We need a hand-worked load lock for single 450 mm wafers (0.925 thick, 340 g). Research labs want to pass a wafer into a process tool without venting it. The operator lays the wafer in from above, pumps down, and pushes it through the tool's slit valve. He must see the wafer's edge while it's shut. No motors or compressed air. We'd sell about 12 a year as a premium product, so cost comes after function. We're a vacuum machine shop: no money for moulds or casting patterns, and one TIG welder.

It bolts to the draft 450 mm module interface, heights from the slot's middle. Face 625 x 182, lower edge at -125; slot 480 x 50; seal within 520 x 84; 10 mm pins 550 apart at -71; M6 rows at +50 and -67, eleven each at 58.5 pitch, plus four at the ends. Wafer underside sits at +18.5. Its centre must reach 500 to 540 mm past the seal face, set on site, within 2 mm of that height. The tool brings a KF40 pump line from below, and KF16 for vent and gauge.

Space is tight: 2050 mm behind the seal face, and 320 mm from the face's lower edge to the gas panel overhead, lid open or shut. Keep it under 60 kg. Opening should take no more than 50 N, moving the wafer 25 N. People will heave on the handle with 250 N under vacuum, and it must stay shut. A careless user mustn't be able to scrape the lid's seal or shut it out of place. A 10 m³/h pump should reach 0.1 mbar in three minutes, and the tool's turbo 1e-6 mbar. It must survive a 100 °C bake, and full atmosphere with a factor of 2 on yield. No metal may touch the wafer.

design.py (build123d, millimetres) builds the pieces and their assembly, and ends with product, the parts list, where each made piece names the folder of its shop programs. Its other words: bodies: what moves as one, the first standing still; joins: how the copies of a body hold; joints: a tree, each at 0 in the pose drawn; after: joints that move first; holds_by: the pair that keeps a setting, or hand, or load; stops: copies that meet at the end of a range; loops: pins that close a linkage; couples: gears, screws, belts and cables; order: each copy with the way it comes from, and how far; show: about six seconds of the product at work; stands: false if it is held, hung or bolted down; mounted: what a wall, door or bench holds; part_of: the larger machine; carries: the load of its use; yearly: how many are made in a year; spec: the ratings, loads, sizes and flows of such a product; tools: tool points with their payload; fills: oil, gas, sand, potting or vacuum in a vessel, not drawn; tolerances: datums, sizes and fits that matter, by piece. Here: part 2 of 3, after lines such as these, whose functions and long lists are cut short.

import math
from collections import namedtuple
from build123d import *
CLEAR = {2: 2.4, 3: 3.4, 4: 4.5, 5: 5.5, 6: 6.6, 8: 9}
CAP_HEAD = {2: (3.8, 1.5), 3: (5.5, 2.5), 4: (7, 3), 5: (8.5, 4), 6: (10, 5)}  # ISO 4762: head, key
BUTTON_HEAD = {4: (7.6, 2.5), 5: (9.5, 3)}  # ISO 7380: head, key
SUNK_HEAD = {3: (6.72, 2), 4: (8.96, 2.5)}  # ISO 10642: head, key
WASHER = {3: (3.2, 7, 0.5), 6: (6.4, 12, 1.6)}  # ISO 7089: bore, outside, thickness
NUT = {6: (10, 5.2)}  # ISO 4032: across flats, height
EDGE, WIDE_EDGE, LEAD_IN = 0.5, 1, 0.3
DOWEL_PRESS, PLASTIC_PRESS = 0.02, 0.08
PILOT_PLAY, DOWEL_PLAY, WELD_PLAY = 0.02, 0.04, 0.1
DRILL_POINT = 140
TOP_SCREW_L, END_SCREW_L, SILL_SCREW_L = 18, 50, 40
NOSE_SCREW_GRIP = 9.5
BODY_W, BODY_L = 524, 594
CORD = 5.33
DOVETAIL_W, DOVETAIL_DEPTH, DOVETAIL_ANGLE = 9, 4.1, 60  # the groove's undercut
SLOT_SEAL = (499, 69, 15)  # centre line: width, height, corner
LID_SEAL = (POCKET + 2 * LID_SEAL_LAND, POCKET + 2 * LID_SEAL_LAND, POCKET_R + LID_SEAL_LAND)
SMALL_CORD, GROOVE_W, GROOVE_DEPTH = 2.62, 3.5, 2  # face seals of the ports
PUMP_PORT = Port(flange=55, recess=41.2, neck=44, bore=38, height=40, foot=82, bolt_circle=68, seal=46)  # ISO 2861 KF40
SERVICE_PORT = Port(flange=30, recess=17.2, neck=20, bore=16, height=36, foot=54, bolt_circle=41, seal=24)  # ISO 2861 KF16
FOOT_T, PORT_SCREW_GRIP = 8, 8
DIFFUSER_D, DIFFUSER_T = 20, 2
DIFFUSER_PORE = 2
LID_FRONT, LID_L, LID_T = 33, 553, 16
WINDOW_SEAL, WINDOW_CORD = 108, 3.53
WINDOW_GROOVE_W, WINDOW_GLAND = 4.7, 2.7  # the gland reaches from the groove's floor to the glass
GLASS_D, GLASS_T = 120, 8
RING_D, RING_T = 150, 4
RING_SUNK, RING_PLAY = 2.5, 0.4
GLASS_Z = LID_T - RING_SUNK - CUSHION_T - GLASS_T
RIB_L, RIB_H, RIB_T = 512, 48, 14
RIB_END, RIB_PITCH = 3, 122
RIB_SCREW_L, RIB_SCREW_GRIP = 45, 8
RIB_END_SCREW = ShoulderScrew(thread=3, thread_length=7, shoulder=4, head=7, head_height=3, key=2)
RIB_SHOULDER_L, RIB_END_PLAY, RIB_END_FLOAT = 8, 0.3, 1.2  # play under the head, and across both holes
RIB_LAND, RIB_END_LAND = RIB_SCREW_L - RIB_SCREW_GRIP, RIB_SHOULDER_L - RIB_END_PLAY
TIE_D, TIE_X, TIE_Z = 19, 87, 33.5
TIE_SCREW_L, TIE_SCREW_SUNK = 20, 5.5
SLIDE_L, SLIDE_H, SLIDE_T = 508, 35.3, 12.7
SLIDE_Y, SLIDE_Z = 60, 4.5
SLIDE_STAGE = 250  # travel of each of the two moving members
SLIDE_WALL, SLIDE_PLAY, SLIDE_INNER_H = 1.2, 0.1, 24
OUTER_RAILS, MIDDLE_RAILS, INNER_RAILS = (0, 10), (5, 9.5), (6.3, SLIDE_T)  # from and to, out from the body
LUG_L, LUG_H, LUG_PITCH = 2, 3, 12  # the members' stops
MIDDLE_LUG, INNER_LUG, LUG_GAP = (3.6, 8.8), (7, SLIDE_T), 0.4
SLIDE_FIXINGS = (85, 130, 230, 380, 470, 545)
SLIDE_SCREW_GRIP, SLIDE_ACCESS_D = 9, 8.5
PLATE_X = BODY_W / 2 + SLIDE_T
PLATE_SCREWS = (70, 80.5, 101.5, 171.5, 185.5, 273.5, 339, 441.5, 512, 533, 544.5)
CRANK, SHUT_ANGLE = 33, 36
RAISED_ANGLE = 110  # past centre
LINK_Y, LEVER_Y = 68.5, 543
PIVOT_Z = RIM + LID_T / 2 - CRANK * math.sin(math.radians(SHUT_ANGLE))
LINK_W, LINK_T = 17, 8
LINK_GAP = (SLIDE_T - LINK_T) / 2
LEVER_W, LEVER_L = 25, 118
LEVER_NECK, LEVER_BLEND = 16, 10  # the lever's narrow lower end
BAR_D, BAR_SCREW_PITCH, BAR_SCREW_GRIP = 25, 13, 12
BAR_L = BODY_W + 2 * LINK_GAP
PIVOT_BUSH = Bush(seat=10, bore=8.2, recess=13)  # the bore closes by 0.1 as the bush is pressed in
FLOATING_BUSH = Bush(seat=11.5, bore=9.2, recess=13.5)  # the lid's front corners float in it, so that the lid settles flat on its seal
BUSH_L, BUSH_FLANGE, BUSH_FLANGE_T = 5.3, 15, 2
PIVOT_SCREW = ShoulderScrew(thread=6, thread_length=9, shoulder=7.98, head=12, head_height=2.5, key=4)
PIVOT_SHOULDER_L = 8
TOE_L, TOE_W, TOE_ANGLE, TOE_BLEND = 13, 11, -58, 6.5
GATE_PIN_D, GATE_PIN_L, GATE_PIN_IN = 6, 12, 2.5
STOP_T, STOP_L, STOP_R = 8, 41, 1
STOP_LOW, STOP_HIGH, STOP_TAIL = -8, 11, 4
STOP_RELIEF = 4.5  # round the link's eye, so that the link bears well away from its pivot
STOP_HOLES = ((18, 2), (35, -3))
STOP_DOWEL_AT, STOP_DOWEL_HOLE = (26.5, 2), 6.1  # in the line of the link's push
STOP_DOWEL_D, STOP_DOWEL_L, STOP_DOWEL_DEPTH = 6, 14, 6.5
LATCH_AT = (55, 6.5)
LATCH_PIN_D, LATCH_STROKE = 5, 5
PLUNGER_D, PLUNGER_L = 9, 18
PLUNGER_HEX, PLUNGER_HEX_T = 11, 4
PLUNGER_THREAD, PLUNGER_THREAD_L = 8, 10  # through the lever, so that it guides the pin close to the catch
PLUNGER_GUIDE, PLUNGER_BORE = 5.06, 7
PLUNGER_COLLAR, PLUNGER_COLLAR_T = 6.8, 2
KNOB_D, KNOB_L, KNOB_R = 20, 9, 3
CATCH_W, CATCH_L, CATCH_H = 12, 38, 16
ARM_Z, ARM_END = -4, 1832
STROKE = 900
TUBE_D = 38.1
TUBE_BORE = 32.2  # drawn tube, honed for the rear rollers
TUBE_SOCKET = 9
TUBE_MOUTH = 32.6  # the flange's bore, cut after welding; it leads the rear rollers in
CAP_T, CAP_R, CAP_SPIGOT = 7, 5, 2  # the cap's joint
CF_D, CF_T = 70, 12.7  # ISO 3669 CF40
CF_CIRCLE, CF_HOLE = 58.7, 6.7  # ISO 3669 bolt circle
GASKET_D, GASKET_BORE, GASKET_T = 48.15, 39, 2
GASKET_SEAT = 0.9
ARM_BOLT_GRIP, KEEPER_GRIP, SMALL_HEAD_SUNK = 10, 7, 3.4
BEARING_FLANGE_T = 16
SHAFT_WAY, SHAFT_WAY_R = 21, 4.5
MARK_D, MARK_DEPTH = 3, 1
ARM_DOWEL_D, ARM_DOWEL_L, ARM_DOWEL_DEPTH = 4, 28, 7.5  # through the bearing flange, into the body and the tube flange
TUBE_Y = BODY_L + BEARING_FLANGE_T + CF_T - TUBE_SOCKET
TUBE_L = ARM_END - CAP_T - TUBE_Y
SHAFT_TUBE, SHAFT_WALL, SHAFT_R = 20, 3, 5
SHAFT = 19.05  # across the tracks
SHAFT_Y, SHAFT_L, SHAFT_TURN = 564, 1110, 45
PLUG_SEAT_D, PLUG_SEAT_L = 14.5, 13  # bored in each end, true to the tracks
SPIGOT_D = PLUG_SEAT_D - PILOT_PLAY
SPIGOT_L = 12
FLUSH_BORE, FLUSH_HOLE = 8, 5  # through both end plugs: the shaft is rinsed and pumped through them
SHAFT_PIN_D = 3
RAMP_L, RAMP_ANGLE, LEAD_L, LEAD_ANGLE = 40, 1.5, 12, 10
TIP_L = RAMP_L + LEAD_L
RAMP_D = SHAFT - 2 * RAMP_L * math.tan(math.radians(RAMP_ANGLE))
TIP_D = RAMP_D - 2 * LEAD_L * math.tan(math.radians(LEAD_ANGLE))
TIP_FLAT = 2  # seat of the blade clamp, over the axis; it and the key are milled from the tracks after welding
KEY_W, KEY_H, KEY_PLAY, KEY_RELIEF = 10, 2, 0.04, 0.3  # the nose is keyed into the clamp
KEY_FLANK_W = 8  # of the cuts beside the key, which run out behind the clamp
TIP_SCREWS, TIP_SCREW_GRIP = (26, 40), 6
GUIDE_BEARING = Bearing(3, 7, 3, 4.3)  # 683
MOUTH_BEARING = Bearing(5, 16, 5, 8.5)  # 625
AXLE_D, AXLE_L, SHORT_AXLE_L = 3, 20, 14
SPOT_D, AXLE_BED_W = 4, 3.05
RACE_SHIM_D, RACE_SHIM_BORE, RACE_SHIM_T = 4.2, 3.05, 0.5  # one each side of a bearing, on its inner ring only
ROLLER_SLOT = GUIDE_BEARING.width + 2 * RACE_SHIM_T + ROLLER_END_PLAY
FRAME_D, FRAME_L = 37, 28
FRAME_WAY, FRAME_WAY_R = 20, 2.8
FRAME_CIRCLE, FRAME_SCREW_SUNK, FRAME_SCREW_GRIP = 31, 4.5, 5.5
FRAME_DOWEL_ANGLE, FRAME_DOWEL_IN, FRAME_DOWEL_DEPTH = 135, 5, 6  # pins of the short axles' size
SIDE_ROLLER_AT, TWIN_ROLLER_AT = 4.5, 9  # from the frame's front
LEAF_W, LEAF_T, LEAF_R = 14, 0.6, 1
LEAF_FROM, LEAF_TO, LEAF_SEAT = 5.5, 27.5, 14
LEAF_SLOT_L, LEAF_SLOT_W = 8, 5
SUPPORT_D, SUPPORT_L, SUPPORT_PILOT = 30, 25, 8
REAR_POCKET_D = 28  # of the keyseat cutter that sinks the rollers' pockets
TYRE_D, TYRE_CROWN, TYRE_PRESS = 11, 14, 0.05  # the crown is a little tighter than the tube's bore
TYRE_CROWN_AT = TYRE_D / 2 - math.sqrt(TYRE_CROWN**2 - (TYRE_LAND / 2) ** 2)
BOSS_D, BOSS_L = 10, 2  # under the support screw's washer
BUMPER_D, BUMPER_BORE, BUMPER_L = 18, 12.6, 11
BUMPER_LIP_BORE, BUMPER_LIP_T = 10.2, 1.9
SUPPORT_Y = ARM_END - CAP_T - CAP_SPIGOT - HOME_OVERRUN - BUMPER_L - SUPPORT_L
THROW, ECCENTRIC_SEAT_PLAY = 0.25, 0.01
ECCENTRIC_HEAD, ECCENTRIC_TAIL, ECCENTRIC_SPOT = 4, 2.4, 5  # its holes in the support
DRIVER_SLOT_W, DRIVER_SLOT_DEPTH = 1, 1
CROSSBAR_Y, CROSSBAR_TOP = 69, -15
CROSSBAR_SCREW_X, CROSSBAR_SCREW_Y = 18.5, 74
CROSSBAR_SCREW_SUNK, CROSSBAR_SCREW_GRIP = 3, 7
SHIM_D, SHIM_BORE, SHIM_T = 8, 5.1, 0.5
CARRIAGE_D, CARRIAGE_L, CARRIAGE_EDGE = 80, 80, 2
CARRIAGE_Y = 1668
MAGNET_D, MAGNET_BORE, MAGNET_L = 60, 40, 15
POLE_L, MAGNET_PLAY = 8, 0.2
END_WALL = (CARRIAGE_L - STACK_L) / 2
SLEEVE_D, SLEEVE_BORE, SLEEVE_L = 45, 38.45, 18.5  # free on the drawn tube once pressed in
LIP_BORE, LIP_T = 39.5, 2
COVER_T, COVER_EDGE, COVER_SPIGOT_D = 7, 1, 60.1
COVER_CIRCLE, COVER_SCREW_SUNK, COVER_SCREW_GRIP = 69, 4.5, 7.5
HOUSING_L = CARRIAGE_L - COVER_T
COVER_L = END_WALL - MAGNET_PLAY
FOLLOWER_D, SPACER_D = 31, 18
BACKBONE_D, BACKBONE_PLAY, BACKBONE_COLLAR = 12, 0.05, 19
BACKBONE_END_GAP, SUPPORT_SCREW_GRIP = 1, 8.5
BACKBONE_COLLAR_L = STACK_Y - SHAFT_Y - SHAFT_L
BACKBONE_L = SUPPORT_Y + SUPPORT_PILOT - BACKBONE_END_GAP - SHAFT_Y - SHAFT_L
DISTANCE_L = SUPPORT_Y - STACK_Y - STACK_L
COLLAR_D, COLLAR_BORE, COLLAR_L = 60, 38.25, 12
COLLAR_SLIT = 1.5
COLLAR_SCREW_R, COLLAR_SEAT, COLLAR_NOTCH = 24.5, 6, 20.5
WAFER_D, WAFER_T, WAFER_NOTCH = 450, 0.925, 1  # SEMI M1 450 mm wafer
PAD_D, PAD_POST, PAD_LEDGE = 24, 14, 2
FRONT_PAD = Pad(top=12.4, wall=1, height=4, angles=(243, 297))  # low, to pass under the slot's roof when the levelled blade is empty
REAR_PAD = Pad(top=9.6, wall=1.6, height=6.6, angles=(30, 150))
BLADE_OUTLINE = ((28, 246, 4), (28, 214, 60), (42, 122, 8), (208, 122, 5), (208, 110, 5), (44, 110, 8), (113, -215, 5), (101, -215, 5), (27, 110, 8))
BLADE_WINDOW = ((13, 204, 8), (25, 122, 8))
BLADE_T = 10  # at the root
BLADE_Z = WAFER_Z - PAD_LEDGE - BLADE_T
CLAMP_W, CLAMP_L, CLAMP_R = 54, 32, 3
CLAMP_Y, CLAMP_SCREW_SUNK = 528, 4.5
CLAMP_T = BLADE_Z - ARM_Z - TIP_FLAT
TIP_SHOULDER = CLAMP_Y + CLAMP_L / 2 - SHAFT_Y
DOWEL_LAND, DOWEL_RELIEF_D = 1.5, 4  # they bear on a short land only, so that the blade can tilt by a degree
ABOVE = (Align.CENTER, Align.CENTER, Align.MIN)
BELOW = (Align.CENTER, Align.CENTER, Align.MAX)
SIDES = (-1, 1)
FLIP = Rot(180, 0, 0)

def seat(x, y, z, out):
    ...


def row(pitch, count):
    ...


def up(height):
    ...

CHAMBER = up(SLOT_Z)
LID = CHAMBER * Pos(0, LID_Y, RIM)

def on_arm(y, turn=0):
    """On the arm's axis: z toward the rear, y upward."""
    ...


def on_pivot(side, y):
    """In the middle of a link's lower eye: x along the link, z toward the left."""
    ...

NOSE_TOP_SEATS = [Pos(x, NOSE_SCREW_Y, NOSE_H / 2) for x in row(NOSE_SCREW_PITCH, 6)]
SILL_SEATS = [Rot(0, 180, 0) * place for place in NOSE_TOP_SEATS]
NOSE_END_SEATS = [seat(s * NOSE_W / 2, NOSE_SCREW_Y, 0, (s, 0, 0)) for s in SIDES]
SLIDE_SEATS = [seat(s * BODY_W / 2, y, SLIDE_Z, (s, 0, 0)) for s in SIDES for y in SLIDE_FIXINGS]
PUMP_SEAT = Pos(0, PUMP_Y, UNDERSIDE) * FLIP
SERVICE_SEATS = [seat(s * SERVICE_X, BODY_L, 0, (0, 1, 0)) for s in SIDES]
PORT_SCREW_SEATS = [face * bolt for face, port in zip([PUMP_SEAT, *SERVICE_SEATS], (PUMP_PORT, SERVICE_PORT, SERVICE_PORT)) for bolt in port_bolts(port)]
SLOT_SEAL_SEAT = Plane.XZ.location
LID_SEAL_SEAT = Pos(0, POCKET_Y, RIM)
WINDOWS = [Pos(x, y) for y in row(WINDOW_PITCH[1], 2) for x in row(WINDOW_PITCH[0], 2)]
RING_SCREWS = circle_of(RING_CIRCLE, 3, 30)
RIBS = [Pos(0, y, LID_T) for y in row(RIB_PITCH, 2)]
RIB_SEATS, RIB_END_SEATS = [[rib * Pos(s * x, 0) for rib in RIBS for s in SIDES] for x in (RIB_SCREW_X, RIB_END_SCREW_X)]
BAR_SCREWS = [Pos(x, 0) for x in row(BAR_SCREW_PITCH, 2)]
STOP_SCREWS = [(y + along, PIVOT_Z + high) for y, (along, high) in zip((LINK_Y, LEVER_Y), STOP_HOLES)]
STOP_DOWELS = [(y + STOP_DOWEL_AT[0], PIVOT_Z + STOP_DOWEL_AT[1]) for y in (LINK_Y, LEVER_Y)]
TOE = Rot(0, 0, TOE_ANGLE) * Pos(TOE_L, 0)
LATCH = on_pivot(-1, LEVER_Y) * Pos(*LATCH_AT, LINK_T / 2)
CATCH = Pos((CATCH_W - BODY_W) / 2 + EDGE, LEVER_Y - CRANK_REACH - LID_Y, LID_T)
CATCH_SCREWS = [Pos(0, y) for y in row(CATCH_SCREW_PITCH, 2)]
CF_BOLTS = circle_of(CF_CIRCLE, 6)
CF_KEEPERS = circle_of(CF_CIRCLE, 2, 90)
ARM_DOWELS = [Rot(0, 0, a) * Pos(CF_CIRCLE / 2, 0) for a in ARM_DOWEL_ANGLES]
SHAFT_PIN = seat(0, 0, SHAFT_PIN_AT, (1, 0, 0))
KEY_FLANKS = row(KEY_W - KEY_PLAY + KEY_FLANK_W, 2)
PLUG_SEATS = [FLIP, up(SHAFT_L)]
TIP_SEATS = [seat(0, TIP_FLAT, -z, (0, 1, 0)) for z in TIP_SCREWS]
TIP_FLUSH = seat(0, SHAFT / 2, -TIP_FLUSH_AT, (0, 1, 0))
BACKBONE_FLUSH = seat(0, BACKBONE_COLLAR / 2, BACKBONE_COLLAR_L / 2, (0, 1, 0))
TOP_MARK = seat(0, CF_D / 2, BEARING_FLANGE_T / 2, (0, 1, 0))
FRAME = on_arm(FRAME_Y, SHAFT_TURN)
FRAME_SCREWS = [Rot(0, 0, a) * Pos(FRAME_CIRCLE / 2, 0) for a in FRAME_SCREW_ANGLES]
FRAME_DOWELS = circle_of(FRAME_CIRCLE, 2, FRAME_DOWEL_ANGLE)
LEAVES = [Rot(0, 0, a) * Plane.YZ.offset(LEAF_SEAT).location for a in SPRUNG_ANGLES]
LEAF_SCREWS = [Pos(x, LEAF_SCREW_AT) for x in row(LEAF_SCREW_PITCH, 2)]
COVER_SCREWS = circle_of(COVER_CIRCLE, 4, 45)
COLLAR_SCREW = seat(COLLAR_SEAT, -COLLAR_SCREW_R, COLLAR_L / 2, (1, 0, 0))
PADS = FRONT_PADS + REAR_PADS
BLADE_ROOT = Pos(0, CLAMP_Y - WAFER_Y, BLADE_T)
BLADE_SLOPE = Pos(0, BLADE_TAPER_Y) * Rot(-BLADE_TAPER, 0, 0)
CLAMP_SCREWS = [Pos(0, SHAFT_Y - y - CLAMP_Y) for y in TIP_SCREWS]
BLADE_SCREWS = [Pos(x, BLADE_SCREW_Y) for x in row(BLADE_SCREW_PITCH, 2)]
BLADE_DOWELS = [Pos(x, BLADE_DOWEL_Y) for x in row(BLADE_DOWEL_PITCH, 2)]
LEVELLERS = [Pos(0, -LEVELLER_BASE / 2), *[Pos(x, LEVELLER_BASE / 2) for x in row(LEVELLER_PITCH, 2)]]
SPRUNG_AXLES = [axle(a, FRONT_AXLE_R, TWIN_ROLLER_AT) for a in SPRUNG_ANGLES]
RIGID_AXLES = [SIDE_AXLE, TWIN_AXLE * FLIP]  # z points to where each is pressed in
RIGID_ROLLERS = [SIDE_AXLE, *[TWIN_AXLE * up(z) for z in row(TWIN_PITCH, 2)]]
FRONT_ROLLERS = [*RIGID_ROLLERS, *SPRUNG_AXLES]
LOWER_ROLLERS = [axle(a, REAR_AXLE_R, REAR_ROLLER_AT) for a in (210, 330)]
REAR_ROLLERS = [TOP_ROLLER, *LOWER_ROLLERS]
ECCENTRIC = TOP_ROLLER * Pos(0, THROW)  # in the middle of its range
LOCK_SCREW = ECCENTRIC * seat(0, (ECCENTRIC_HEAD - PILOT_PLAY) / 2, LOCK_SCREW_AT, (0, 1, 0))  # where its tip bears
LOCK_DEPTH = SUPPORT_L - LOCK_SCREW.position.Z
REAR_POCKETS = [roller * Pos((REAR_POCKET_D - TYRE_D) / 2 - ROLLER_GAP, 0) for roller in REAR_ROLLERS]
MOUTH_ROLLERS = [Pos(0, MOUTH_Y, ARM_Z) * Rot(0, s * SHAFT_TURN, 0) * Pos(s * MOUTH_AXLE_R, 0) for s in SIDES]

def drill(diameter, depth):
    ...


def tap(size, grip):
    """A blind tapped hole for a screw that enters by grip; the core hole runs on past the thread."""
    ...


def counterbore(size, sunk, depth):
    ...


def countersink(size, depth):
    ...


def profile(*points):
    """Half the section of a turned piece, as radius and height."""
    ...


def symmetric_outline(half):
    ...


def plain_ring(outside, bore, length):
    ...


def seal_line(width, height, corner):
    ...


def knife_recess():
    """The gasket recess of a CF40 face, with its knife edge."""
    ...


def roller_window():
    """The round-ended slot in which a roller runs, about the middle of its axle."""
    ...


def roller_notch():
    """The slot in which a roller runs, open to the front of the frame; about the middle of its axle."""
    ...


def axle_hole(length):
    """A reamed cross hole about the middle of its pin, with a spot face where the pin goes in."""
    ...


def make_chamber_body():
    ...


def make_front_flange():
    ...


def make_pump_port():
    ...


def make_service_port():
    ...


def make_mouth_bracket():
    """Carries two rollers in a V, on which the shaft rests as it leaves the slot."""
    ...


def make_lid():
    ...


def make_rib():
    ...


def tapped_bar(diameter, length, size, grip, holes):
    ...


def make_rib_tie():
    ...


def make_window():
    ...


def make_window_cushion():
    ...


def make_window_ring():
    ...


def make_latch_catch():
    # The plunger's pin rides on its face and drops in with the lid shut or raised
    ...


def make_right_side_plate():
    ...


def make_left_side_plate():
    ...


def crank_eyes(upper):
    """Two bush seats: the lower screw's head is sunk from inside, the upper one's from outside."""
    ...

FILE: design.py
def make_left_lift_link():
    with BuildPart() as link:
        with BuildSketch() as outline:
            shank = SlotCenterPoint((CRANK / 2, 0), (CRANK, 0), LINK_W)
            toe = SlotCenterPoint(TOE.position / 2, TOE.position, TOE_W)
            ends = [Vector(end) for end in shank.vertices() + toe.vertices()]
            fillet(outline.vertices().filter_by(lambda corner: Vector(corner) not in ends), TOE_BLEND)
        extrude(amount=LINK_T / 2, both=True)
        crank_eyes(FLOATING_BUSH)
        with Locations(TOE * up(LINK_T / 2)):
            drill(GATE_PIN_D - DOWEL_PRESS, LINK_T)
    return link.part


def make_right_lift_link():
    with BuildPart() as link:
        add(make_left_lift_link())
        mirror(about=Plane.XY, mode=Mode.REPLACE)
    return link.part


def make_left_lever():
    with BuildPart() as lever:
        with BuildSketch():
            with BuildLine():
                CenterArc((0, 0), LINK_W / 2, 90, 90)
                FilletPolyline((0, LINK_W / 2), (LEVER_NECK, LINK_W / 2), (CRANK - LINK_W / 2, LEVER_W / 2), (LEVER_L, LEVER_W / 2), radius=LEVER_BLEND)
                CenterArc((LEVER_L, 0), LEVER_W / 2, 0, 90)
                mirror(about=Plane.XZ)
            make_face()
        extrude(amount=LINK_T / 2, both=True)
        crank_eyes(PIVOT_BUSH)
        with Locations(*[Pos(LEVER_L, 0, LINK_T / 2) * screw for screw in BAR_SCREWS]):
            drill(CLEAR[5], LINK_T)
        # Either lever takes the M8 plunger
        with Locations((*LATCH_AT, LINK_T / 2)):
            drill(PLUNGER_THREAD, LINK_T)
    return lever.part


def make_right_lever():
    with BuildPart() as lever:
        add(make_left_lever())
        mirror(about=Plane.XY, mode=Mode.REPLACE)
    return lever.part


def make_handle_bar():
    return tapped_bar(BAR_D, BAR_L, 5, BAR_SCREW_GRIP, BAR_SCREWS)


def flanged_bush(size):
    with BuildPart() as bush:
        Cylinder((size.seat + PLASTIC_PRESS) / 2, BUSH_L, align=BELOW)
        chamfer(bush.edges().group_by(Axis.Z)[0], LEAD_IN)
        Cylinder(BUSH_FLANGE / 2, BUSH_FLANGE_T, align=ABOVE)
        Hole(size.bore / 2)
    return bush.part


def make_pivot_bush():
    return flanged_bush(PIVOT_BUSH)


def make_floating_bush():
    return flanged_bush(FLOATING_BUSH)


def make_stop_block():
    """Stands behind a link, which leans on it past centre while the lid is raised."""
    angle = math.radians(RAISED_ANGLE)
    low, high = [((LINK_W / 2 - z * math.cos(angle)) / math.sin(angle), z) for z in (STOP_LOW, STOP_HIGH)]
    with BuildPart() as block:
        with BuildSketch() as outline:
            Polygon(low, (STOP_L, STOP_LOW), (STOP_L, STOP_TAIL), high, align=None)
            fillet(outline.vertices(), STOP_R)
            Circle(LINK_W / 2 + STOP_RELIEF, mode=Mode.SUBTRACT)
            with Locations(*STOP_HOLES):
                Circle(CLEAR[4] / 2, mode=Mode.SUBTRACT)
            with Locations(STOP_DOWEL_AT):
                Circle(STOP_DOWEL_HOLE / 2, mode=Mode.SUBTRACT)
        extrude(amount=STOP_T / 2, both=True)
    return block.part


# ---------------------------------------------------------------- transfer arm


def make_arm_tube():
    return plain_ring(TUBE_D, TUBE_BORE, TUBE_L)


def make_tube_cap():
    with BuildPart() as cap:
        Cylinder(TUBE_D / 2, CAP_T, align=ABOVE)
        fillet(cap.edges().group_by(Axis.Z)[-1], CAP_R)
        Cylinder((TUBE_BORE - WELD_PLAY) / 2, CAP_SPIGOT, align=BELOW)
    return cap.part


def make_tube_flange():
    """CF40, its sealing face at z = 0; that is faced square to the tube after welding, since it aims the shaft."""
    with BuildPart() as flange:
        Cylinder(CF_D / 2, CF_T, align=ABOVE)
        chamfer(flange.edges().filter_by(GeomType.CIRCLE), EDGE)
        add(FLIP * knife_recess(), mode=Mode.SUBTRACT)
        with Locations(up(CF_T)):
            drill(TUBE_MOUTH, CF_T)
            drill(TUBE_D + WELD_PLAY, TUBE_SOCKET)
            with Locations(*CF_BOLTS):
                drill(CF_HOLE, CF_T)
            with Locations(*CF_KEEPERS):
                counterbore(3, SMALL_HEAD_SUNK, CF_T)
            with Locations(*ARM_DOWELS):
                drill(ARM_DOWEL_D + DOWEL_PLAY, CF_T)
    return flange.part


def make_bearing_flange():
    """CF40 on both faces."""
    with BuildPart() as flange:
        Cylinder(CF_D / 2, BEARING_FLANGE_T, align=ABOVE)
        chamfer(flange.edges().filter_by(GeomType.CIRCLE), EDGE)
        add(FLIP * knife_recess(), mode=Mode.SUBTRACT)
        add(up(BEARING_FLANGE_T) * knife_recess(), mode=Mode.SUBTRACT)
        with BuildSketch():
            RectangleRounded(SHAFT_WAY, SHAFT_WAY, SHAFT_WAY_R, rotation=SHAFT_TURN)
        extrude(amount=BEARING_FLANGE_T, mode=Mode.SUBTRACT)
        with Locations(up(BEARING_FLANGE_T)):
            with Locations(*CF_BOLTS):
                drill(CF_HOLE, BEARING_FLANGE_T)
            with Locations(*CF_KEEPERS):
                tap(3, KEEPER_GRIP)
            with Locations(*[Rot(0, 0, SHAFT_TURN) * screw for screw in FRAME_SCREWS]):
                counterbore(3, FRAME_SCREW_SUNK, BEARING_FLANGE_T)
            with Locations(*ARM_DOWELS):
                drill(ARM_DOWEL_D - DOWEL_PRESS, BEARING_FLANGE_T)
            with Locations(*[Rot(0, 0, SHAFT_TURN) * dowel for dowel in FRAME_DOWELS]):
                drill(AXLE_D - DOWEL_PRESS, BEARING_FLANGE_T)
        # A spot marks the top
        with Locations(TOP_MARK):
            drill(MARK_D, MARK_DEPTH)
    return flange.part


def make_bearing_frame():
    """Holds five bearings against the four faces of the shaft; those on +x and +y are sprung, so that it cannot wedge."""
    notch, window, hole = roller_notch(), roller_window(), axle_hole(AXLE_L)
    with BuildPart() as frame:
        Cylinder(FRAME_D / 2, FRAME_L, align=ABOVE)
        chamfer(frame.edges().group_by(Axis.Z)[0], WIDE_EDGE)
        with BuildSketch():
            RectangleRounded(FRAME_WAY, FRAME_WAY, FRAME_WAY_R)
        extrude(amount=FRAME_L, mode=Mode.SUBTRACT)
        with Locations(*RIGID_ROLLERS):
            add(notch, mode=Mode.SUBTRACT)
        with Locations(*SPRUNG_AXLES):
            add(window, mode=Mode.SUBTRACT)
        with Locations(*RIGID_AXLES):
            add(hole, mode=Mode.SUBTRACT)
        # Flats for the leaf springs, and the open beds in which the sprung axles float
        with Locations(*[leaf * Pos(0, FRAME_L / 2) for leaf in LEAVES]):
            Box(FRAME_D, FRAME_L, FRAME_D / 2, align=ABOVE, mode=Mode.SUBTRACT)
        with BuildSketch(*[leaf * Pos(0, TWIN_ROLLER_AT) for leaf in LEAVES]):
            SlotCenterToCenter(SHORT_AXLE_L, AXLE_BED_W)
        extrude(amount=-AXLE_D, mode=Mode.SUBTRACT)
        with Locations(*[leaf * screw for leaf in LEAVES for screw in LEAF_SCREWS]):
            drill(2, LEAF_SEAT - FRAME_WAY / 2)
        with Locations(*[screw * up(FRAME_L) for screw in FRAME_SCREWS]):
            tap(3, FRAME_SCREW_GRIP)
        with Locations(*[dowel * up(FRAME_L) for dowel in FRAME_DOWELS]):
            drill(AXLE_D + DOWEL_PLAY, FRAME_DOWEL_DEPTH)
    return frame.part


def make_leaf_spring():
    with BuildPart() as leaf:
        with BuildSketch():
            with Locations((0, (LEAF_FROM + LEAF_TO) / 2)):
                RectangleRounded(LEAF_W, LEAF_TO - LEAF_FROM, LEAF_R)
            with Locations((0, TWIN_ROLLER_AT)):
                SlotCenterToCenter(LEAF_SLOT_L, LEAF_SLOT_W, rotation=90, mode=Mode.SUBTRACT)
            with Locations(*LEAF_SCREWS):
                Circle(CLEAR[2] / 2, mode=Mode.SUBTRACT)
        extrude(amount=LEAF_T)
    return leaf.part


def make_square_shaft():
    inside = SHAFT_TUBE - 2 * SHAFT_WALL
    with BuildPart() as shaft:
        with BuildSketch():
            RectangleRounded(SHAFT_TUBE, SHAFT_TUBE, SHAFT_R)
            Rectangle(SHAFT, SHAFT, mode=Mode.INTERSECT)
            RectangleRounded(inside, inside, SHAFT_R - SHAFT_WALL, mode=Mode.SUBTRACT)
        extrude(amount=SHAFT_L)
        with Locations(*PLUG_SEATS):
            drill(PLUG_SEAT_D, PLUG_SEAT_L)
        with Locations(SHAFT_PIN):
            Hole((SHAFT_PIN_D - DOWEL_PRESS) / 2)
    return shaft.part


def flush_way(mouth, end):
    """A bore from the spigot's end, and the cross hole that opens it; both are given by their seats."""
    depth = abs(mouth.position.Z - end.position.Z)
    with Locations(end):
        drill(FLUSH_BORE, depth)
        with Locations(up(-depth)):
            Cone(0, FLUSH_BORE / 2, FLUSH_BORE / 2 / math.tan(math.radians(DRILL_POINT / 2)), align=BELOW, mode=Mode.SUBTRACT)
    with Locations(mouth):
        drill(FLUSH_HOLE, SHAFT)


def make_shaft_nose():
    """Carries the blade clamp; its slim cone lifts the drooping shaft onto the mouth rollers without jolting the wafer."""
    with BuildPart() as nose:
        revolve(profile((0, 0), (0, -TIP_L), (TIP_D / 2, -TIP_L), (RAMP_D / 2, -RAMP_L), (SHAFT / 2, 0)), Axis.Z)
        Cylinder(SPIGOT_D / 2, SPIGOT_L, align=ABOVE)
        chamfer(nose.edges().group_by(Axis.Z)[-1], EDGE)
        with Locations((0, TIP_FLAT, TIP_SHOULDER)):
            Box(SHAFT, SHAFT, TIP_L, align=(Align.CENTER, Align.MIN, Align.MAX), mode=Mode.SUBTRACT)
        with BuildSketch(Plane.XZ.offset(KEY_H + KEY_RELIEF - TIP_FLAT)):
            for x in KEY_FLANKS:
                SlotCenterPoint((x, (TIP_SHOULDER - TIP_L) / 2), (x, TIP_SHOULDER), KEY_FLANK_W)
        extrude(amount=-SHAFT, mode=Mode.SUBTRACT)
        with Locations(*TIP_SEATS):
            tap(4, TIP_SCREW_GRIP)
        flush_way(TIP_FLUSH, up(SPIGOT_L))
    return nose.part


def make_backbone():
    with BuildPart() as backbone:
        Cylinder(SPIGOT_D / 2, SPIGOT_L, align=BELOW)
        Cylinder(BACKBONE_COLLAR / 2, BACKBONE_COLLAR_L, align=ABOVE)
        Cylinder((BACKBONE_D - BACKBONE_PLAY) / 2, BACKBONE_L, align=ABOVE)
        ends = backbone.edges().group_by(Axis.Z)
        chamfer(ends[0] + ends[-1], EDGE)
        with Locations(up(BACKBONE_L)):
            tap(6, SUPPORT_SCREW_GRIP)
        flush_way(BACKBONE_FLUSH, FLIP * up(SPIGOT_L))
    return backbone.part


def make_follower_ring():
    with BuildPart() as ring:
        add(plain_ring(FOLLOWER_D, BACKBONE_D, MAGNET_L))
        chamfer(ring.edges().filter_by(GeomType.CIRCLE), EDGE)
    return ring.part


def make_follower_spacer():
    return plain_ring(SPACER_D, BACKBONE_D, POLE_L)


def make_distance_tube():
    return plain_ring(SPACER_D, BACKBONE_D, DISTANCE_L)


def make_rear_support():
    hole = axle_hole(SHORT_AXLE_L)
    with BuildPart() as support:
        Cylinder(SUPPORT_D / 2, SUPPORT_L, align=ABOVE)
        chamfer(support.edges().filter_by(GeomType.CIRCLE), WIDE_EDGE)
        Cylinder(BOSS_D / 2, SUPPORT_L + BOSS_L, align=ABOVE)
        with Locations(FLIP):
            drill(BACKBONE_D, SUPPORT_PILOT)
            drill(CLEAR[6], SUPPORT_L + BOSS_L)
        with Locations(*REAR_POCKETS):
            Cylinder(REAR_POCKET_D / 2, ROLLER_SLOT, mode=Mode.SUBTRACT)
        with Locations(*LOWER_ROLLERS):
            add(hole, mode=Mode.SUBTRACT)
        with Locations(ECCENTRIC * up(SUPPORT_D / 2)):
            drill(ECCENTRIC_SPOT, (SUPPORT_D - SHORT_AXLE_L) / 2)
            drill(ECCENTRIC_HEAD, SUPPORT_D / 2)
            drill(ECCENTRIC_TAIL, SUPPORT_D)
        with Locations(LOCK_SCREW * up(LOCK_DEPTH)):
            drill(3, LOCK_DEPTH + ECCENTRIC_HEAD / 2)
    return support.part


def make_eccentric_axle():
    """Head and tail turn in the support; the bearing's seat between them is off their axis."""
    with BuildPart() as pin:
        Cylinder((ECCENTRIC_TAIL - PILOT_PLAY) / 2, SHORT_AXLE_L)
        chamfer(pin.edges().group_by(Axis.Z)[0], LEAD_IN)
        with Locations((0, -THROW)):
            Cylinder((AXLE_D - ECCENTRIC_SEAT_PLAY) / 2, ROLLER_SLOT)
        with Locations(up(SHORT_AXLE_L / 2)):
            Cylinder((ECCENTRIC_HEAD - PILOT_PLAY) / 2, (SHORT_AXLE_L - ROLLER_SLOT) / 2, align=BELOW)
            Box(DRIVER_SLOT_W, ECCENTRIC_HEAD, DRIVER_SLOT_DEPTH, align=BELOW, mode=Mode.SUBTRACT)
    return pin.part


def make_roller_tyre():
    """Crowned, so that it runs on its middle in the tube's bore."""
    with BuildPart() as tyre:
        with BuildSketch(Plane.XZ):
            with Locations((TYRE_D / 2, 0)):
                Rectangle((TYRE_D - GUIDE_BEARING.outside + TYRE_PRESS) / 2, GUIDE_BEARING.width, align=(Align.MAX, Align.CENTER))
            with Locations((TYRE_CROWN_AT, 0)):
                Circle(TYRE_CROWN, mode=Mode.INTERSECT)
        revolve(axis=Axis.Z)
    return tyre.part


def make_rear_bumper():
    """Its lip is trapped under the support screw's washer, which bears on metal."""
    with BuildPart() as bumper:
        add(plain_ring(BUMPER_D, BUMPER_LIP_BORE, BUMPER_L))
        chamfer(bumper.edges().filter_by(GeomType.CIRCLE).group_by(SortBy.RADIUS)[-1], EDGE)
        with Locations(up(BUMPER_L)):
            drill(BUMPER_BORE, BUMPER_L - BUMPER_LIP_T)
    return bumper.part


def make_carriage_housing():
    with BuildPart() as housing:
        Cylinder(CARRIAGE_D / 2, HOUSING_L, align=ABOVE)
        fillet(housing.edges().group_by(Axis.Z)[0], CARRIAGE_EDGE)
        with Locations(up(HOUSING_L)):
            drill(MAGNET_D + MAGNET_PLAY, HOUSING_L - END_WALL)
            drill(SLEEVE_D, HOUSING_L - LIP_T)
            drill(LIP_BORE, HOUSING_L)
            with Locations(*COVER_SCREWS):
                tap(4, COVER_SCREW_GRIP)
    return housing.part


def make_carriage_cap():
    """Its outer face is at z = 0."""
    with BuildPart() as cap:
        Cylinder(CARRIAGE_D / 2, COVER_T, align=BELOW)
        fillet(cap.edges().group_by(Axis.Z)[-1], COVER_EDGE)
        Cylinder(COVER_SPIGOT_D / 2, COVER_L, align=BELOW)
        chamfer(cap.edges().group_by(Axis.Z)[0], EDGE)
        drill(LIP_BORE, END_WALL)
        with Locations(up(-LIP_T)):
            drill(SLEEVE_D, END_WALL)
        with Locations(*COVER_SCREWS):
            counterbore(4, COVER_SCREW_SUNK, COVER_T)
    return cap.part


def make_carriage_sleeve():
    with BuildPart() as sleeve:
        add(plain_ring(SLEEVE_D + PLASTIC_PRESS, SLEEVE_BORE, SLEEVE_L))
        chamfer(sleeve.edges().filter_by(GeomType.CIRCLE), EDGE)
    return sleeve.part


def make_pole_ring():
    return plain_ring(MAGNET_D, MAGNET_BORE, POLE_L)


def make_stop_collar():
    # The front one sets the reach; the rear one keeps the carriage on the tube, and comes off for a bake
    with BuildPart() as collar:
        add(plain_ring(COLLAR_D, COLLAR_BORE, COLLAR_L))
        chamfer(collar.edges().filter_by(GeomType.CIRCLE), EDGE)
        Box(COLLAR_SLIT, COLLAR_D, COLLAR_L, align=(Align.CENTER, Align.MAX, Align.MIN), mode=Mode.SUBTRACT)
        with Locations((COLLAR_SEAT, -COLLAR_NOTCH)):
            Box(COLLAR_D, COLLAR_D, COLLAR_L, align=(Align.MIN, Align.MAX, Align.MIN), mode=Mode.SUBTRACT)
        with Locations(COLLAR_SCREW):
            drill(CLEAR[4], COLLAR_SEAT)
            drill(4, COLLAR_D)
    return collar.part


def make_blade_clamp():
    """Its seat on the nose, the floor of the keyway, is at z = 0."""
    with BuildPart() as clamp:
        with BuildSketch(Plane.XY.offset(-KEY_H)):
            RectangleRounded(CLAMP_W, CLAMP_L, CLAMP_R)
        extrude(amount=KEY_H + CLAMP_T)
        Box(KEY_W, CLAMP_L, KEY_H, align=BELOW, mode=Mode.SUBTRACT)
        with Locations(*[screw * up(CLAMP_T) for screw in CLAMP_SCREWS]):
            counterbore(4, CLAMP_SCREW_SUNK, CLAMP_T)
        with Locations(*[screw * up(CLAMP_T) for screw in BLADE_SCREWS]):
            drill(4, KEY_H + CLAMP_T)
        with Locations(*[dowel * up(CLAMP_T) for dowel in BLADE_DOWELS]):
            drill(AXLE_D - DOWEL_PRESS, KEY_H + CLAMP_T)
    return clamp.part


def make_wafer_blade():
    """A tapered fork with a crossbar, about the wafer's centre; it clears three lift pins on a circle of 300, if one of them stands foremost."""
    with BuildPart() as blade:
        extrude(symmetric_outline(BLADE_OUTLINE), amount=BLADE_T)
        extrude(symmetric_outline(BLADE_WINDOW), amount=BLADE_T, mode=Mode.SUBTRACT)
        split(bisect_by=Plane(BLADE_SLOPE))
        with Locations(*PADS):
            drill(3, BLADE_T)
        with Locations(BLADE_ROOT):
            # The holes over the clamp screws let their gas out
            with Locations(*BLADE_SCREWS, *CLAMP_SCREWS):
                drill(CLEAR[4], BLADE_T)
            with Locations(*LEVELLERS):
                drill(4, BLADE_T)
            with Locations(*BLADE_DOWELS):
                drill(AXLE_D + DOWEL_PLAY, BLADE_T)
                drill(DOWEL_RELIEF_D, BLADE_T - DOWEL_LAND)
    return blade.part


def conical_pad(size):
    """The wafer's edge slides down the cone onto the ledge, where an upright wall keeps it."""
    with BuildPart() as pad:
        revolve(profile((0, 0), (PAD_D / 2, 0), (PAD_D / 2, PAD_LEDGE), (PAD_POST / 2, PAD_LEDGE), (PAD_POST / 2, PAD_LEDGE + size.wall), (size.top / 2, size.height), (0, size.height)), Axis.Z)
        with Locations(up(size.height)):
            countersink(3, size.height)
    return pad.part


def make_front_wafer_pad():
    return conical_pad(FRONT_PAD)


def make_rear_wafer_pad():
    return conical_pad(REAR_PAD)


# ---------------------------------------------------------------- bought parts


def make_wafer():
    with BuildPart() as wafer:
        with BuildSketch():
            Circle(WAFER_D / 2)
            with Locations((0, WAFER_D / 2)):
                RegularPolygon(WAFER_NOTCH, 4, mode=Mode.SUBTRACT)
        extrude(amount=WAFER_T)
    return wafer.part


def socket(key, top, depth):
    with BuildSketch(Plane.XY.offset(top)) as hexagon:
        RegularPolygon(key / 2, 6, major_radius=False)
    extrude(hexagon.sketch, amount=-depth, mode=Mode.SUBTRACT)

def make_cap_screw(size, length):
    head, key = CAP_HEAD[size]
    with BuildPart() as screw:
        Cylinder(head / 2, size, align=ABOVE)
        Cylinder(size / 2, length, align=BELOW)
        ends = screw.edges().group_by(Axis.Z)
        chamfer(ends[0] + ends[-1], size / 10)
        socket(key, size, 0.55 * size)
    return screw.part


def make_button_screw(size, length):
    head, key = BUTTON_HEAD[size]
    high, rim = 0.55 * size, 0.08 * size
    with BuildPart() as screw:
        with BuildSketch(Plane.XZ):
            with BuildLine():
                Polyline((0.4 * size, high), (0, high), (0, -length), (size / 2, -length), (size / 2, 0), (head / 2, 0), (head / 2, rim))
                RadiusArc((head / 2, rim), (0.4 * size, high), -0.7 * head)
            make_face()
        revolve(axis=Axis.Z)
        socket(key, high, 0.35 * size)
    return screw.part


def make_sunk_screw(size, length):
    head, key = SUNK_HEAD[size]
    with BuildPart() as screw:
        revolve(profile((0, 0), (0, -length), (size / 2, -length), (size / 2, (size - head) / 2), (head / 2, 0)), Axis.Z)
        socket(key, 0, 0.44 * size)
    return screw.part


def make_set_screw(size, length):
    with BuildPart() as screw:
        Cylinder(size / 2, length, align=BELOW)
        chamfer(screw.edges().group_by(Axis.Z)[0], EDGE)
        socket(size / 2, 0, 0.6 * size)
    return screw.part


def make_shoulder_screw(size, length):
    """The shoulder ends at z = 0."""
    with BuildPart() as screw:
        Cylinder(size.thread / 2, size.thread_length, align=BELOW)
        Cylinder(size.shoulder / 2, length, align=ABOVE)
        with Locations(up(length)):
            Cylinder(size.head / 2, size.head_height, align=ABOVE)
        ends = screw.edges().group_by(Axis.Z)
        chamfer(ends[0] + ends[-1], EDGE)
        socket(size.key, length + size.head_height, 0.75 * size.key)
    return screw.part


def make_nut(size):
    flats, height = NUT[size]
    with BuildPart() as nut:
        with BuildSketch():
            RegularPolygon(flats / 2, 6, major_radius=False)
        extrude(amount=height)
        revolve(profile((size / 2, 0), (flats / 2, 0), (flats, height / 2), (flats / 2, height), (size / 2, height)), Axis.Z, mode=Mode.INTERSECT)
    return nut.part


def make_washer(size):
    bore, outside, thickness = WASHER[size]
    return plain_ring(outside, bore, thickness)


def make_roller_shim():
    return plain_ring(SHIM_D, SHIM_BORE, SHIM_T)


def make_race_shim():
    return plain_ring(RACE_SHIM_D, RACE_SHIM_BORE, RACE_SHIM_T)


def make_arm_gasket():
    return plain_ring(GASKET_D, GASKET_BORE, GASKET_T)


def make_ring_magnet():
    """Magnetised along its axis; the two face each other with like poles."""
    return plain_ring(MAGNET_D, MAGNET_BORE, MAGNET_L)


def make_vent_diffuser():
    return plain_ring(DIFFUSER_D, DIFFUSER_PORE, DIFFUSER_T)


def make_dowel(diameter, length):
    with BuildPart() as dowel:
        Cylinder(diameter / 2, length, align=ABOVE)
        chamfer(dowel.edges().filter_by(GeomType.CIRCLE), diameter / 10)
    return dowel.part


def make_inner_ring(bearing):
    bore, _, width, race = bearing
    return plain_ring(race, bore, width)


def make_outer_ring(bearing):
    _, outside, width, race = bearing
    return plain_ring(outside, race + 0.05, width)


def make_o_ring(bore, cord=SMALL_CORD):
    with BuildPart() as ring:
        Torus((bore + cord) / 2, cord / 2)
    return ring.part


def make_dovetail_seal(width, height, corner):
    """An O-ring as it lies in its groove; z = 0 is the seal face."""
    with BuildPart() as seal:
        with BuildSketch(Plane.XZ):
            with Locations((width / 2, CORD / 2 - DOVETAIL_DEPTH)):
                Circle(CORD / 2)
        sweep(path=seal_line(width, height, corner))
    return seal.part


def slide_member(height, inside, web, rails, lugs, holes):
    """One member of a telescopic slide, along y. web: where it starts in x; rails: from and to in x; lugs: its stops."""
    corner = (Align.MIN, Align.MIN, Align.CENTER)
    with BuildPart() as member:
        with Locations((rails[0], 0)):
            Box(rails[1] - rails[0], SLIDE_L, height, align=corner)
            Box(rails[1] - rails[0], SLIDE_L, inside, align=corner, mode=Mode.SUBTRACT)
        with Locations((web, 0)):
            Box(SLIDE_WALL, SLIDE_L, height, align=corner)
        for x0, x1, y in lugs:
            with Locations(*[(x0, y, z) for z in row(LUG_PITCH, 2)]):
                Box(x1 - x0, LUG_L, LUG_H, align=corner)
        for diameter, places in holes.items():
            with Locations(*[seat(web, y - SLIDE_Y, 0, (-1, 0, 0)) for y in places]):
                drill(diameter, SLIDE_WALL)
    return member.part


def make_slide_outer():
    lugs = [(0, MIDDLE_RAILS[0] + SLIDE_WALL, -LUG_L), (0, MIDDLE_RAILS[0] - LUG_GAP, SLIDE_STAGE + LUG_L)]
    return slide_member(SLIDE_H, SLIDE_H - 2 * SLIDE_WALL, 0, OUTER_RAILS, lugs, {CLEAR[4]: SLIDE_FIXINGS})


def make_slide_middle():
    web, height = MIDDLE_RAILS[0], SLIDE_H - 2 * SLIDE_WALL - SLIDE_PLAY
    lugs = [(*MIDDLE_LUG, 0), (web, MIDDLE_LUG[1], SLIDE_STAGE + 2 * LUG_L)]
    return slide_member(height, SLIDE_INNER_H + SLIDE_PLAY, web, MIDDLE_RAILS, lugs, {SLIDE_ACCESS_D: SLIDE_FIXINGS})


def make_slide_inner():
    web, lugs = SLIDE_T - SLIDE_WALL, [(*INNER_LUG, LUG_L)]
    return slide_member(SLIDE_INNER_H, SLIDE_INNER_H - 2 * SLIDE_WALL, web, INNER_RAILS, lugs, {CLEAR[4]: PLATE_SCREWS})


def make_plunger_body():
    room = LATCH_STROKE + PLUNGER_COLLAR_T
    with BuildPart() as body:
        with BuildSketch():
            RegularPolygon(PLUNGER_HEX / 2, 6, major_radius=False)
        extrude(amount=PLUNGER_HEX_T)
        Cylinder(PLUNGER_D / 2, PLUNGER_L, align=ABOVE)
        Cylinder(PLUNGER_THREAD / 2, PLUNGER_THREAD_L, align=BELOW)
        Hole(PLUNGER_GUIDE / 2)
        with Locations(up(room)):
            drill(PLUNGER_BORE, room)
    return body.part


def make_plunger_pin():
    with BuildPart() as pin:
        Cylinder(LATCH_PIN_D / 2, PLUNGER_THREAD_L + LATCH_STROKE, align=BELOW)
        chamfer(pin.edges().group_by(Axis.Z)[0], EDGE)
        Cylinder(LATCH_PIN_D / 2, PLUNGER_L + KNOB_L / 2, align=ABOVE)
        Cylinder(PLUNGER_COLLAR / 2, PLUNGER_COLLAR_T, align=ABOVE)
    return pin.part


def make_plunger_knob():
    with BuildPart() as knob:
        Cylinder(KNOB_D / 2, KNOB_L, align=ABOVE)
        fillet(knob.edges().filter_by(GeomType.CIRCLE), KNOB_R)
        with Locations(FLIP):
            drill(LATCH_PIN_D, KNOB_L / 2)
    return knob.part


# ---------------------------------------------------------------- assembly

SLIDES = [CHAMBER * Pos(s * BODY_W / 2, SLIDE_Y, SLIDE_Z) * Rot(0, 90 - 90 * s, 0) for s in SIDES]
# The links' frames, each with z pointing away from the lid: left front, left rear, right front, right rear
CRANKS = [on_pivot(s, y) * Rot(90 + 90 * s, 0, 0) for s in SIDES for y in (LINK_Y, LEVER_Y)]
# The face that each shoulder screw stands on: side plate, then lid
PIVOT_SEATS = [crank * eye * up(-SLIDE_T / 2) for eye in (FLIP, Pos(CRANK, 0)) for crank in CRANKS]
FLOATING_SEATS, BUSH_SEATS = PIVOT_SEATS[4::2], PIVOT_SEATS[:4] + PIVOT_SEATS[5::2]
GATE_PINS = [on_pivot(s, LINK_Y) * TOE * Rot(90 + 90 * s, 0, 0) * up(-SLIDE_T / 2 - GATE_PIN_IN) for s in SIDES]
CLAMP = CHAMBER * Pos(0, CLAMP_Y, BLADE_Z - CLAMP_T)
TUBE_FLANGE = on_arm(BODY_L + BEARING_FLANGE_T)
SUPPORT = on_arm(SUPPORT_Y)
COLLARS = [on_arm(CARRIAGE_Y - STROKE - COLLAR_L), on_arm(CARRIAGE_Y + CARRIAGE_L)]
ROLLERS = {"Front": [FRAME * r for r in FRONT_ROLLERS], "Rear": [SUPPORT * r for r in REAR_ROLLERS], "Mouth": [CHAMBER * r for r in MOUTH_ROLLERS]}

if __name__ == "__main__":
    m3x16, m4x10, m4x16, m5x16, button = make_cap_screw(3, 16), make_cap_screw(4, 10), make_cap_screw(4, 16), make_cap_screw(5, 16), make_button_screw(4, 10)
    m2x4, m4x45, m5x20, m6x40 = make_cap_screw(2, 4), make_cap_screw(4, RIB_SCREW_L), make_cap_screw(5, TIE_SCREW_L), make_cap_screw(6, 40)
    ring_screw, catch_screw, short_pin, race_shim = make_sunk_screw(4, 10), make_sunk_screw(4, 25), make_dowel(AXLE_D, SHORT_AXLE_L), make_race_shim()
    bar_screw, pivot_screw, sill_screw = make_button_screw(5, LINK_T + BAR_SCREW_GRIP), make_shoulder_screw(PIVOT_SCREW, PIVOT_SHOULDER_L), make_cap_screw(6, SILL_SCREW_L)
    port, rib, tie, glass, cushion, ring = make_service_port(), make_rib(), make_rib_tie(), make_window(), make_window_cushion(), make_window_ring()
    outer, middle, inner, bush, stop = make_slide_outer(), make_slide_middle(), make_slide_inner(), make_pivot_bush(), make_stop_block()
    follower, sleeve, collar, long_button = make_follower_ring(), make_carriage_sleeve(), make_stop_collar(), make_button_screw(4, 16)
    assembly = Compound(children=[
        CHAMBER * make_chamber_body(),  # Chamber body-1
        CHAMBER * make_front_flange(),  # Front flange-1
        *[CHAMBER * p * up(TOP_SCREW_L - NOSE_SCREW_GRIP) * make_cap_screw(6, TOP_SCREW_L) for p in NOSE_TOP_SEATS],  # Flange top screw
        *[CHAMBER * p * up(END_SCREW_L - NOSE_SCREW_GRIP) * make_cap_screw(6, END_SCREW_L) for p in NOSE_END_SEATS],  # Flange end screw
        *[CHAMBER * p * up(SILL_SCREW_L - NOSE_SCREW_GRIP) * sill_screw for p in SILL_SEATS],  # Sill screw
        CHAMBER * SLOT_SEAL_SEAT * make_dovetail_seal(*SLOT_SEAL),  # Slot O-ring-1
        CHAMBER * LID_SEAL_SEAT * make_dovetail_seal(*LID_SEAL),  # Lid O-ring-1
        CHAMBER * PUMP_SEAT * make_pump_port(),  # Pump port-1
        CHAMBER * PUMP_SEAT * up(GROOVE_DEPTH / 2) * make_o_ring(PUMP_PORT.seal),  # Pump port O-ring-1
        *[CHAMBER * p * port for p in SERVICE_SEATS],  # Service port
        *[CHAMBER * p * up(GROOVE_DEPTH / 2) * make_o_ring(SERVICE_PORT.seal) for p in SERVICE_SEATS],  # Service port O-ring
        CHAMBER * SERVICE_SEATS[0] * up(-DIFFUSER_T) * make_vent_diffuser(),  # Vent diffuser-1
        *[CHAMBER * p * up(FOOT_T) * m5x16 for p in PORT_SCREW_SEATS],  # Port screw
        CHAMBER * make_mouth_bracket(),  # Mouth bracket-1
        *[CHAMBER * Pos(s * CROSSBAR_SCREW_X, CROSSBAR_SCREW_Y, CROSSBAR_TOP - CROSSBAR_SCREW_SUNK) * m4x16 for s in SIDES],  # Bracket screw
        *[p * face * up(MOUTH_BEARING.width / 2) * make_roller_shim() for face in (FLIP, Pos()) for p in ROLLERS["Mouth"]],  # Roller shim
        *[p * up(-MOUTH_BEARING.width / 2) * make_inner_ring(MOUTH_BEARING) for p in ROLLERS["Mouth"]],  # Mouth bearing inner
        *[p * up(-MOUTH_BEARING.width / 2) * make_outer_ring(MOUTH_BEARING) for p in ROLLERS["Mouth"]],  # Mouth bearing outer
        *[p * up(MOUTH_BEARING.width / 2 + SHIM_T) * make_button_screw(5, 12) for p in ROLLERS["Mouth"]],  # Roller screw
        LID * make_lid(),  # Lid-1
        *[LID * p * up(GLASS_Z - WINDOW_GLAND / 2) * make_o_ring(WINDOW_SEAL, WINDOW_CORD) for p in WINDOWS],  # Window O-ring
        *[LID * p * up(GLASS_Z) * glass for p in WINDOWS],  # Window
        *[LID * p * up(GLASS_Z + GLASS_T) * cushion for p in WINDOWS],  # Window cushion
        *[LID * p * up(LID_T - RING_SUNK) * ring for p in WINDOWS],  # Window ring
        *[LID * p * q * up(LID_T - RING_SUNK + RING_T) * ring_screw for p in WINDOWS for q in RING_SCREWS],  # Ring screw
        *[LID * p * Rot(0, 0, turn) * rib for p, turn in zip(RIBS, (0, 180))],  # Rib
        *[LID * seat(s * TIE_X, 0, LID_T + TIE_Z, (0, 1, 0)) * tie for s in SIDES],  # Rib tie
        *[LID * seat(s * TIE_X, t * ((RIB_PITCH + RIB_T) / 2 - TIE_SCREW_SUNK), LID_T + TIE_Z, (0, t, 0)) * m5x20 for t in SIDES for s in SIDES],  # Tie screw
        *[LID * p * up(RIB_LAND) * m4x45 for p in RIB_SEATS],  # Rib middle screw
        *[LID * p * make_shoulder_screw(RIB_END_SCREW, RIB_SHOULDER_L) for p in RIB_END_SEATS],  # Rib end screw
        LID * CATCH * make_latch_catch(),  # Latch catch-1
        *[LID * CATCH * p * up(CATCH_H) * catch_screw for p in CATCH_SCREWS],  # Catch screw
        *[p * outer for p in SLIDES],  # Slide outer member
        *[p * middle for p in SLIDES],  # Slide middle member
        *[p * inner for p in SLIDES],  # Slide inner member
        *[CHAMBER * p * up(SLIDE_WALL) * button for p in SLIDE_SEATS],  # Slide screw
        CHAMBER * Pos(-PLATE_X, 0) * make_left_side_plate(),  # Left side plate-1
        CHAMBER * Pos(PLATE_X, 0) * make_right_side_plate(),  # Right side plate-1
        *[CHAMBER * seat(s * (PLATE_X - SLIDE_WALL), y, SLIDE_Z, (-s, 0, 0)) * button for s in SIDES for y in PLATE_SCREWS],  # Plate screw
        *[CHAMBER * Pos(s * (PLATE_X - STOP_T / 2), y, PIVOT_Z) * Plane.YZ.location * stop for s in SIDES for y in (LINK_Y, LEVER_Y)],  # Stop block
        *[CHAMBER * seat(s * (PLATE_X - STOP_T), y, z, (-s, 0, 0)) * long_button for s in SIDES for y, z in STOP_SCREWS],  # Stop screw
        *[CHAMBER * seat(s * (PLATE_X - STOP_T), y, z, (s, 0, 0)) * make_dowel(STOP_DOWEL_D, STOP_DOWEL_L) for s in SIDES for y, z in STOP_DOWELS],  # Stop dowel
        on_pivot(-1, LINK_Y) * make_left_lift_link(),  # Left lift link-1
        on_pivot(1, LINK_Y) * make_right_lift_link(),  # Right lift link-1
        *[p * make_dowel(GATE_PIN_D, GATE_PIN_L) for p in GATE_PINS],  # Gate pin
        on_pivot(-1, LEVER_Y) * make_left_lever(),  # Left lever-1
        on_pivot(1, LEVER_Y) * make_right_lever(),  # Right lever-1
        *[p * up(LINK_GAP) * FLIP * bush for p in BUSH_SEATS],  # Pivot bush
        *[p * up(LINK_GAP) * FLIP * make_floating_bush() for p in FLOATING_SEATS],  # Floating bush
        *[p * pivot_screw for p in PIVOT_SEATS],  # Pivot screw
        on_pivot(0, LEVER_Y) * Pos(LEVER_L, 0) * make_handle_bar(),  # Handle bar-1
        *[p * Pos(LEVER_L, 0, LINK_T / 2) * q * bar_screw for p in CRANKS[1::2] for q in BAR_SCREWS],  # Handle screw
        LATCH * make_plunger_body(),  # Plunger body-1
        LATCH * make_plunger_pin(),  # Plunger pin-1
        LATCH * up(PLUNGER_L) * make_plunger_knob(),  # Plunger knob-1
        on_arm(BODY_L) * make_bearing_flange(),  # Bearing flange-1
        *[on_arm(BODY_L + (BEARING_FLANGE_T - ARM_DOWEL_L) / 2) * p * make_dowel(ARM_DOWEL_D, ARM_DOWEL_L) for p in ARM_DOWELS],  # Arm dowel
        *[on_arm(y) * make_arm_gasket() for y in (BODY_L - GASKET_SEAT, BODY_L + BEARING_FLANGE_T - GASKET_T / 2)],  # Arm gasket
        TUBE_FLANGE * make_tube_flange(),  # Tube flange-1
        on_arm(TUBE_Y) * make_arm_tube(),  # Arm tube-1
        on_arm(ARM_END - CAP_T) * make_tube_cap(),  # Tube cap-1
        *[TUBE_FLANGE * p * up(CF_T - SMALL_HEAD_SUNK) * m3x16 for p in CF_KEEPERS],  # Keeper screw
        *[TUBE_FLANGE * p * up(CF_T) * make_washer(6) for p in CF_BOLTS],  # Arm washer
        *[TUBE_FLANGE * p * up(CF_T + WASHER[6][2]) * m6x40 for p in CF_BOLTS],  # Arm bolt
        FRAME * make_bearing_frame(),  # Bearing frame-1
        *[FRAME * p * up(FRAME_L) * make_washer(3) for p in FRAME_SCREWS],  # Frame spacer
        *[FRAME * p * up(FRAME_L - FRAME_DOWEL_IN) * short_pin for p in FRAME_DOWELS],  # Frame dowel
        *[on_arm(BODY_L + BEARING_FLANGE_T - FRAME_SCREW_SUNK, SHAFT_TURN) * p * m3x16 for p in FRAME_SCREWS],  # Frame screw
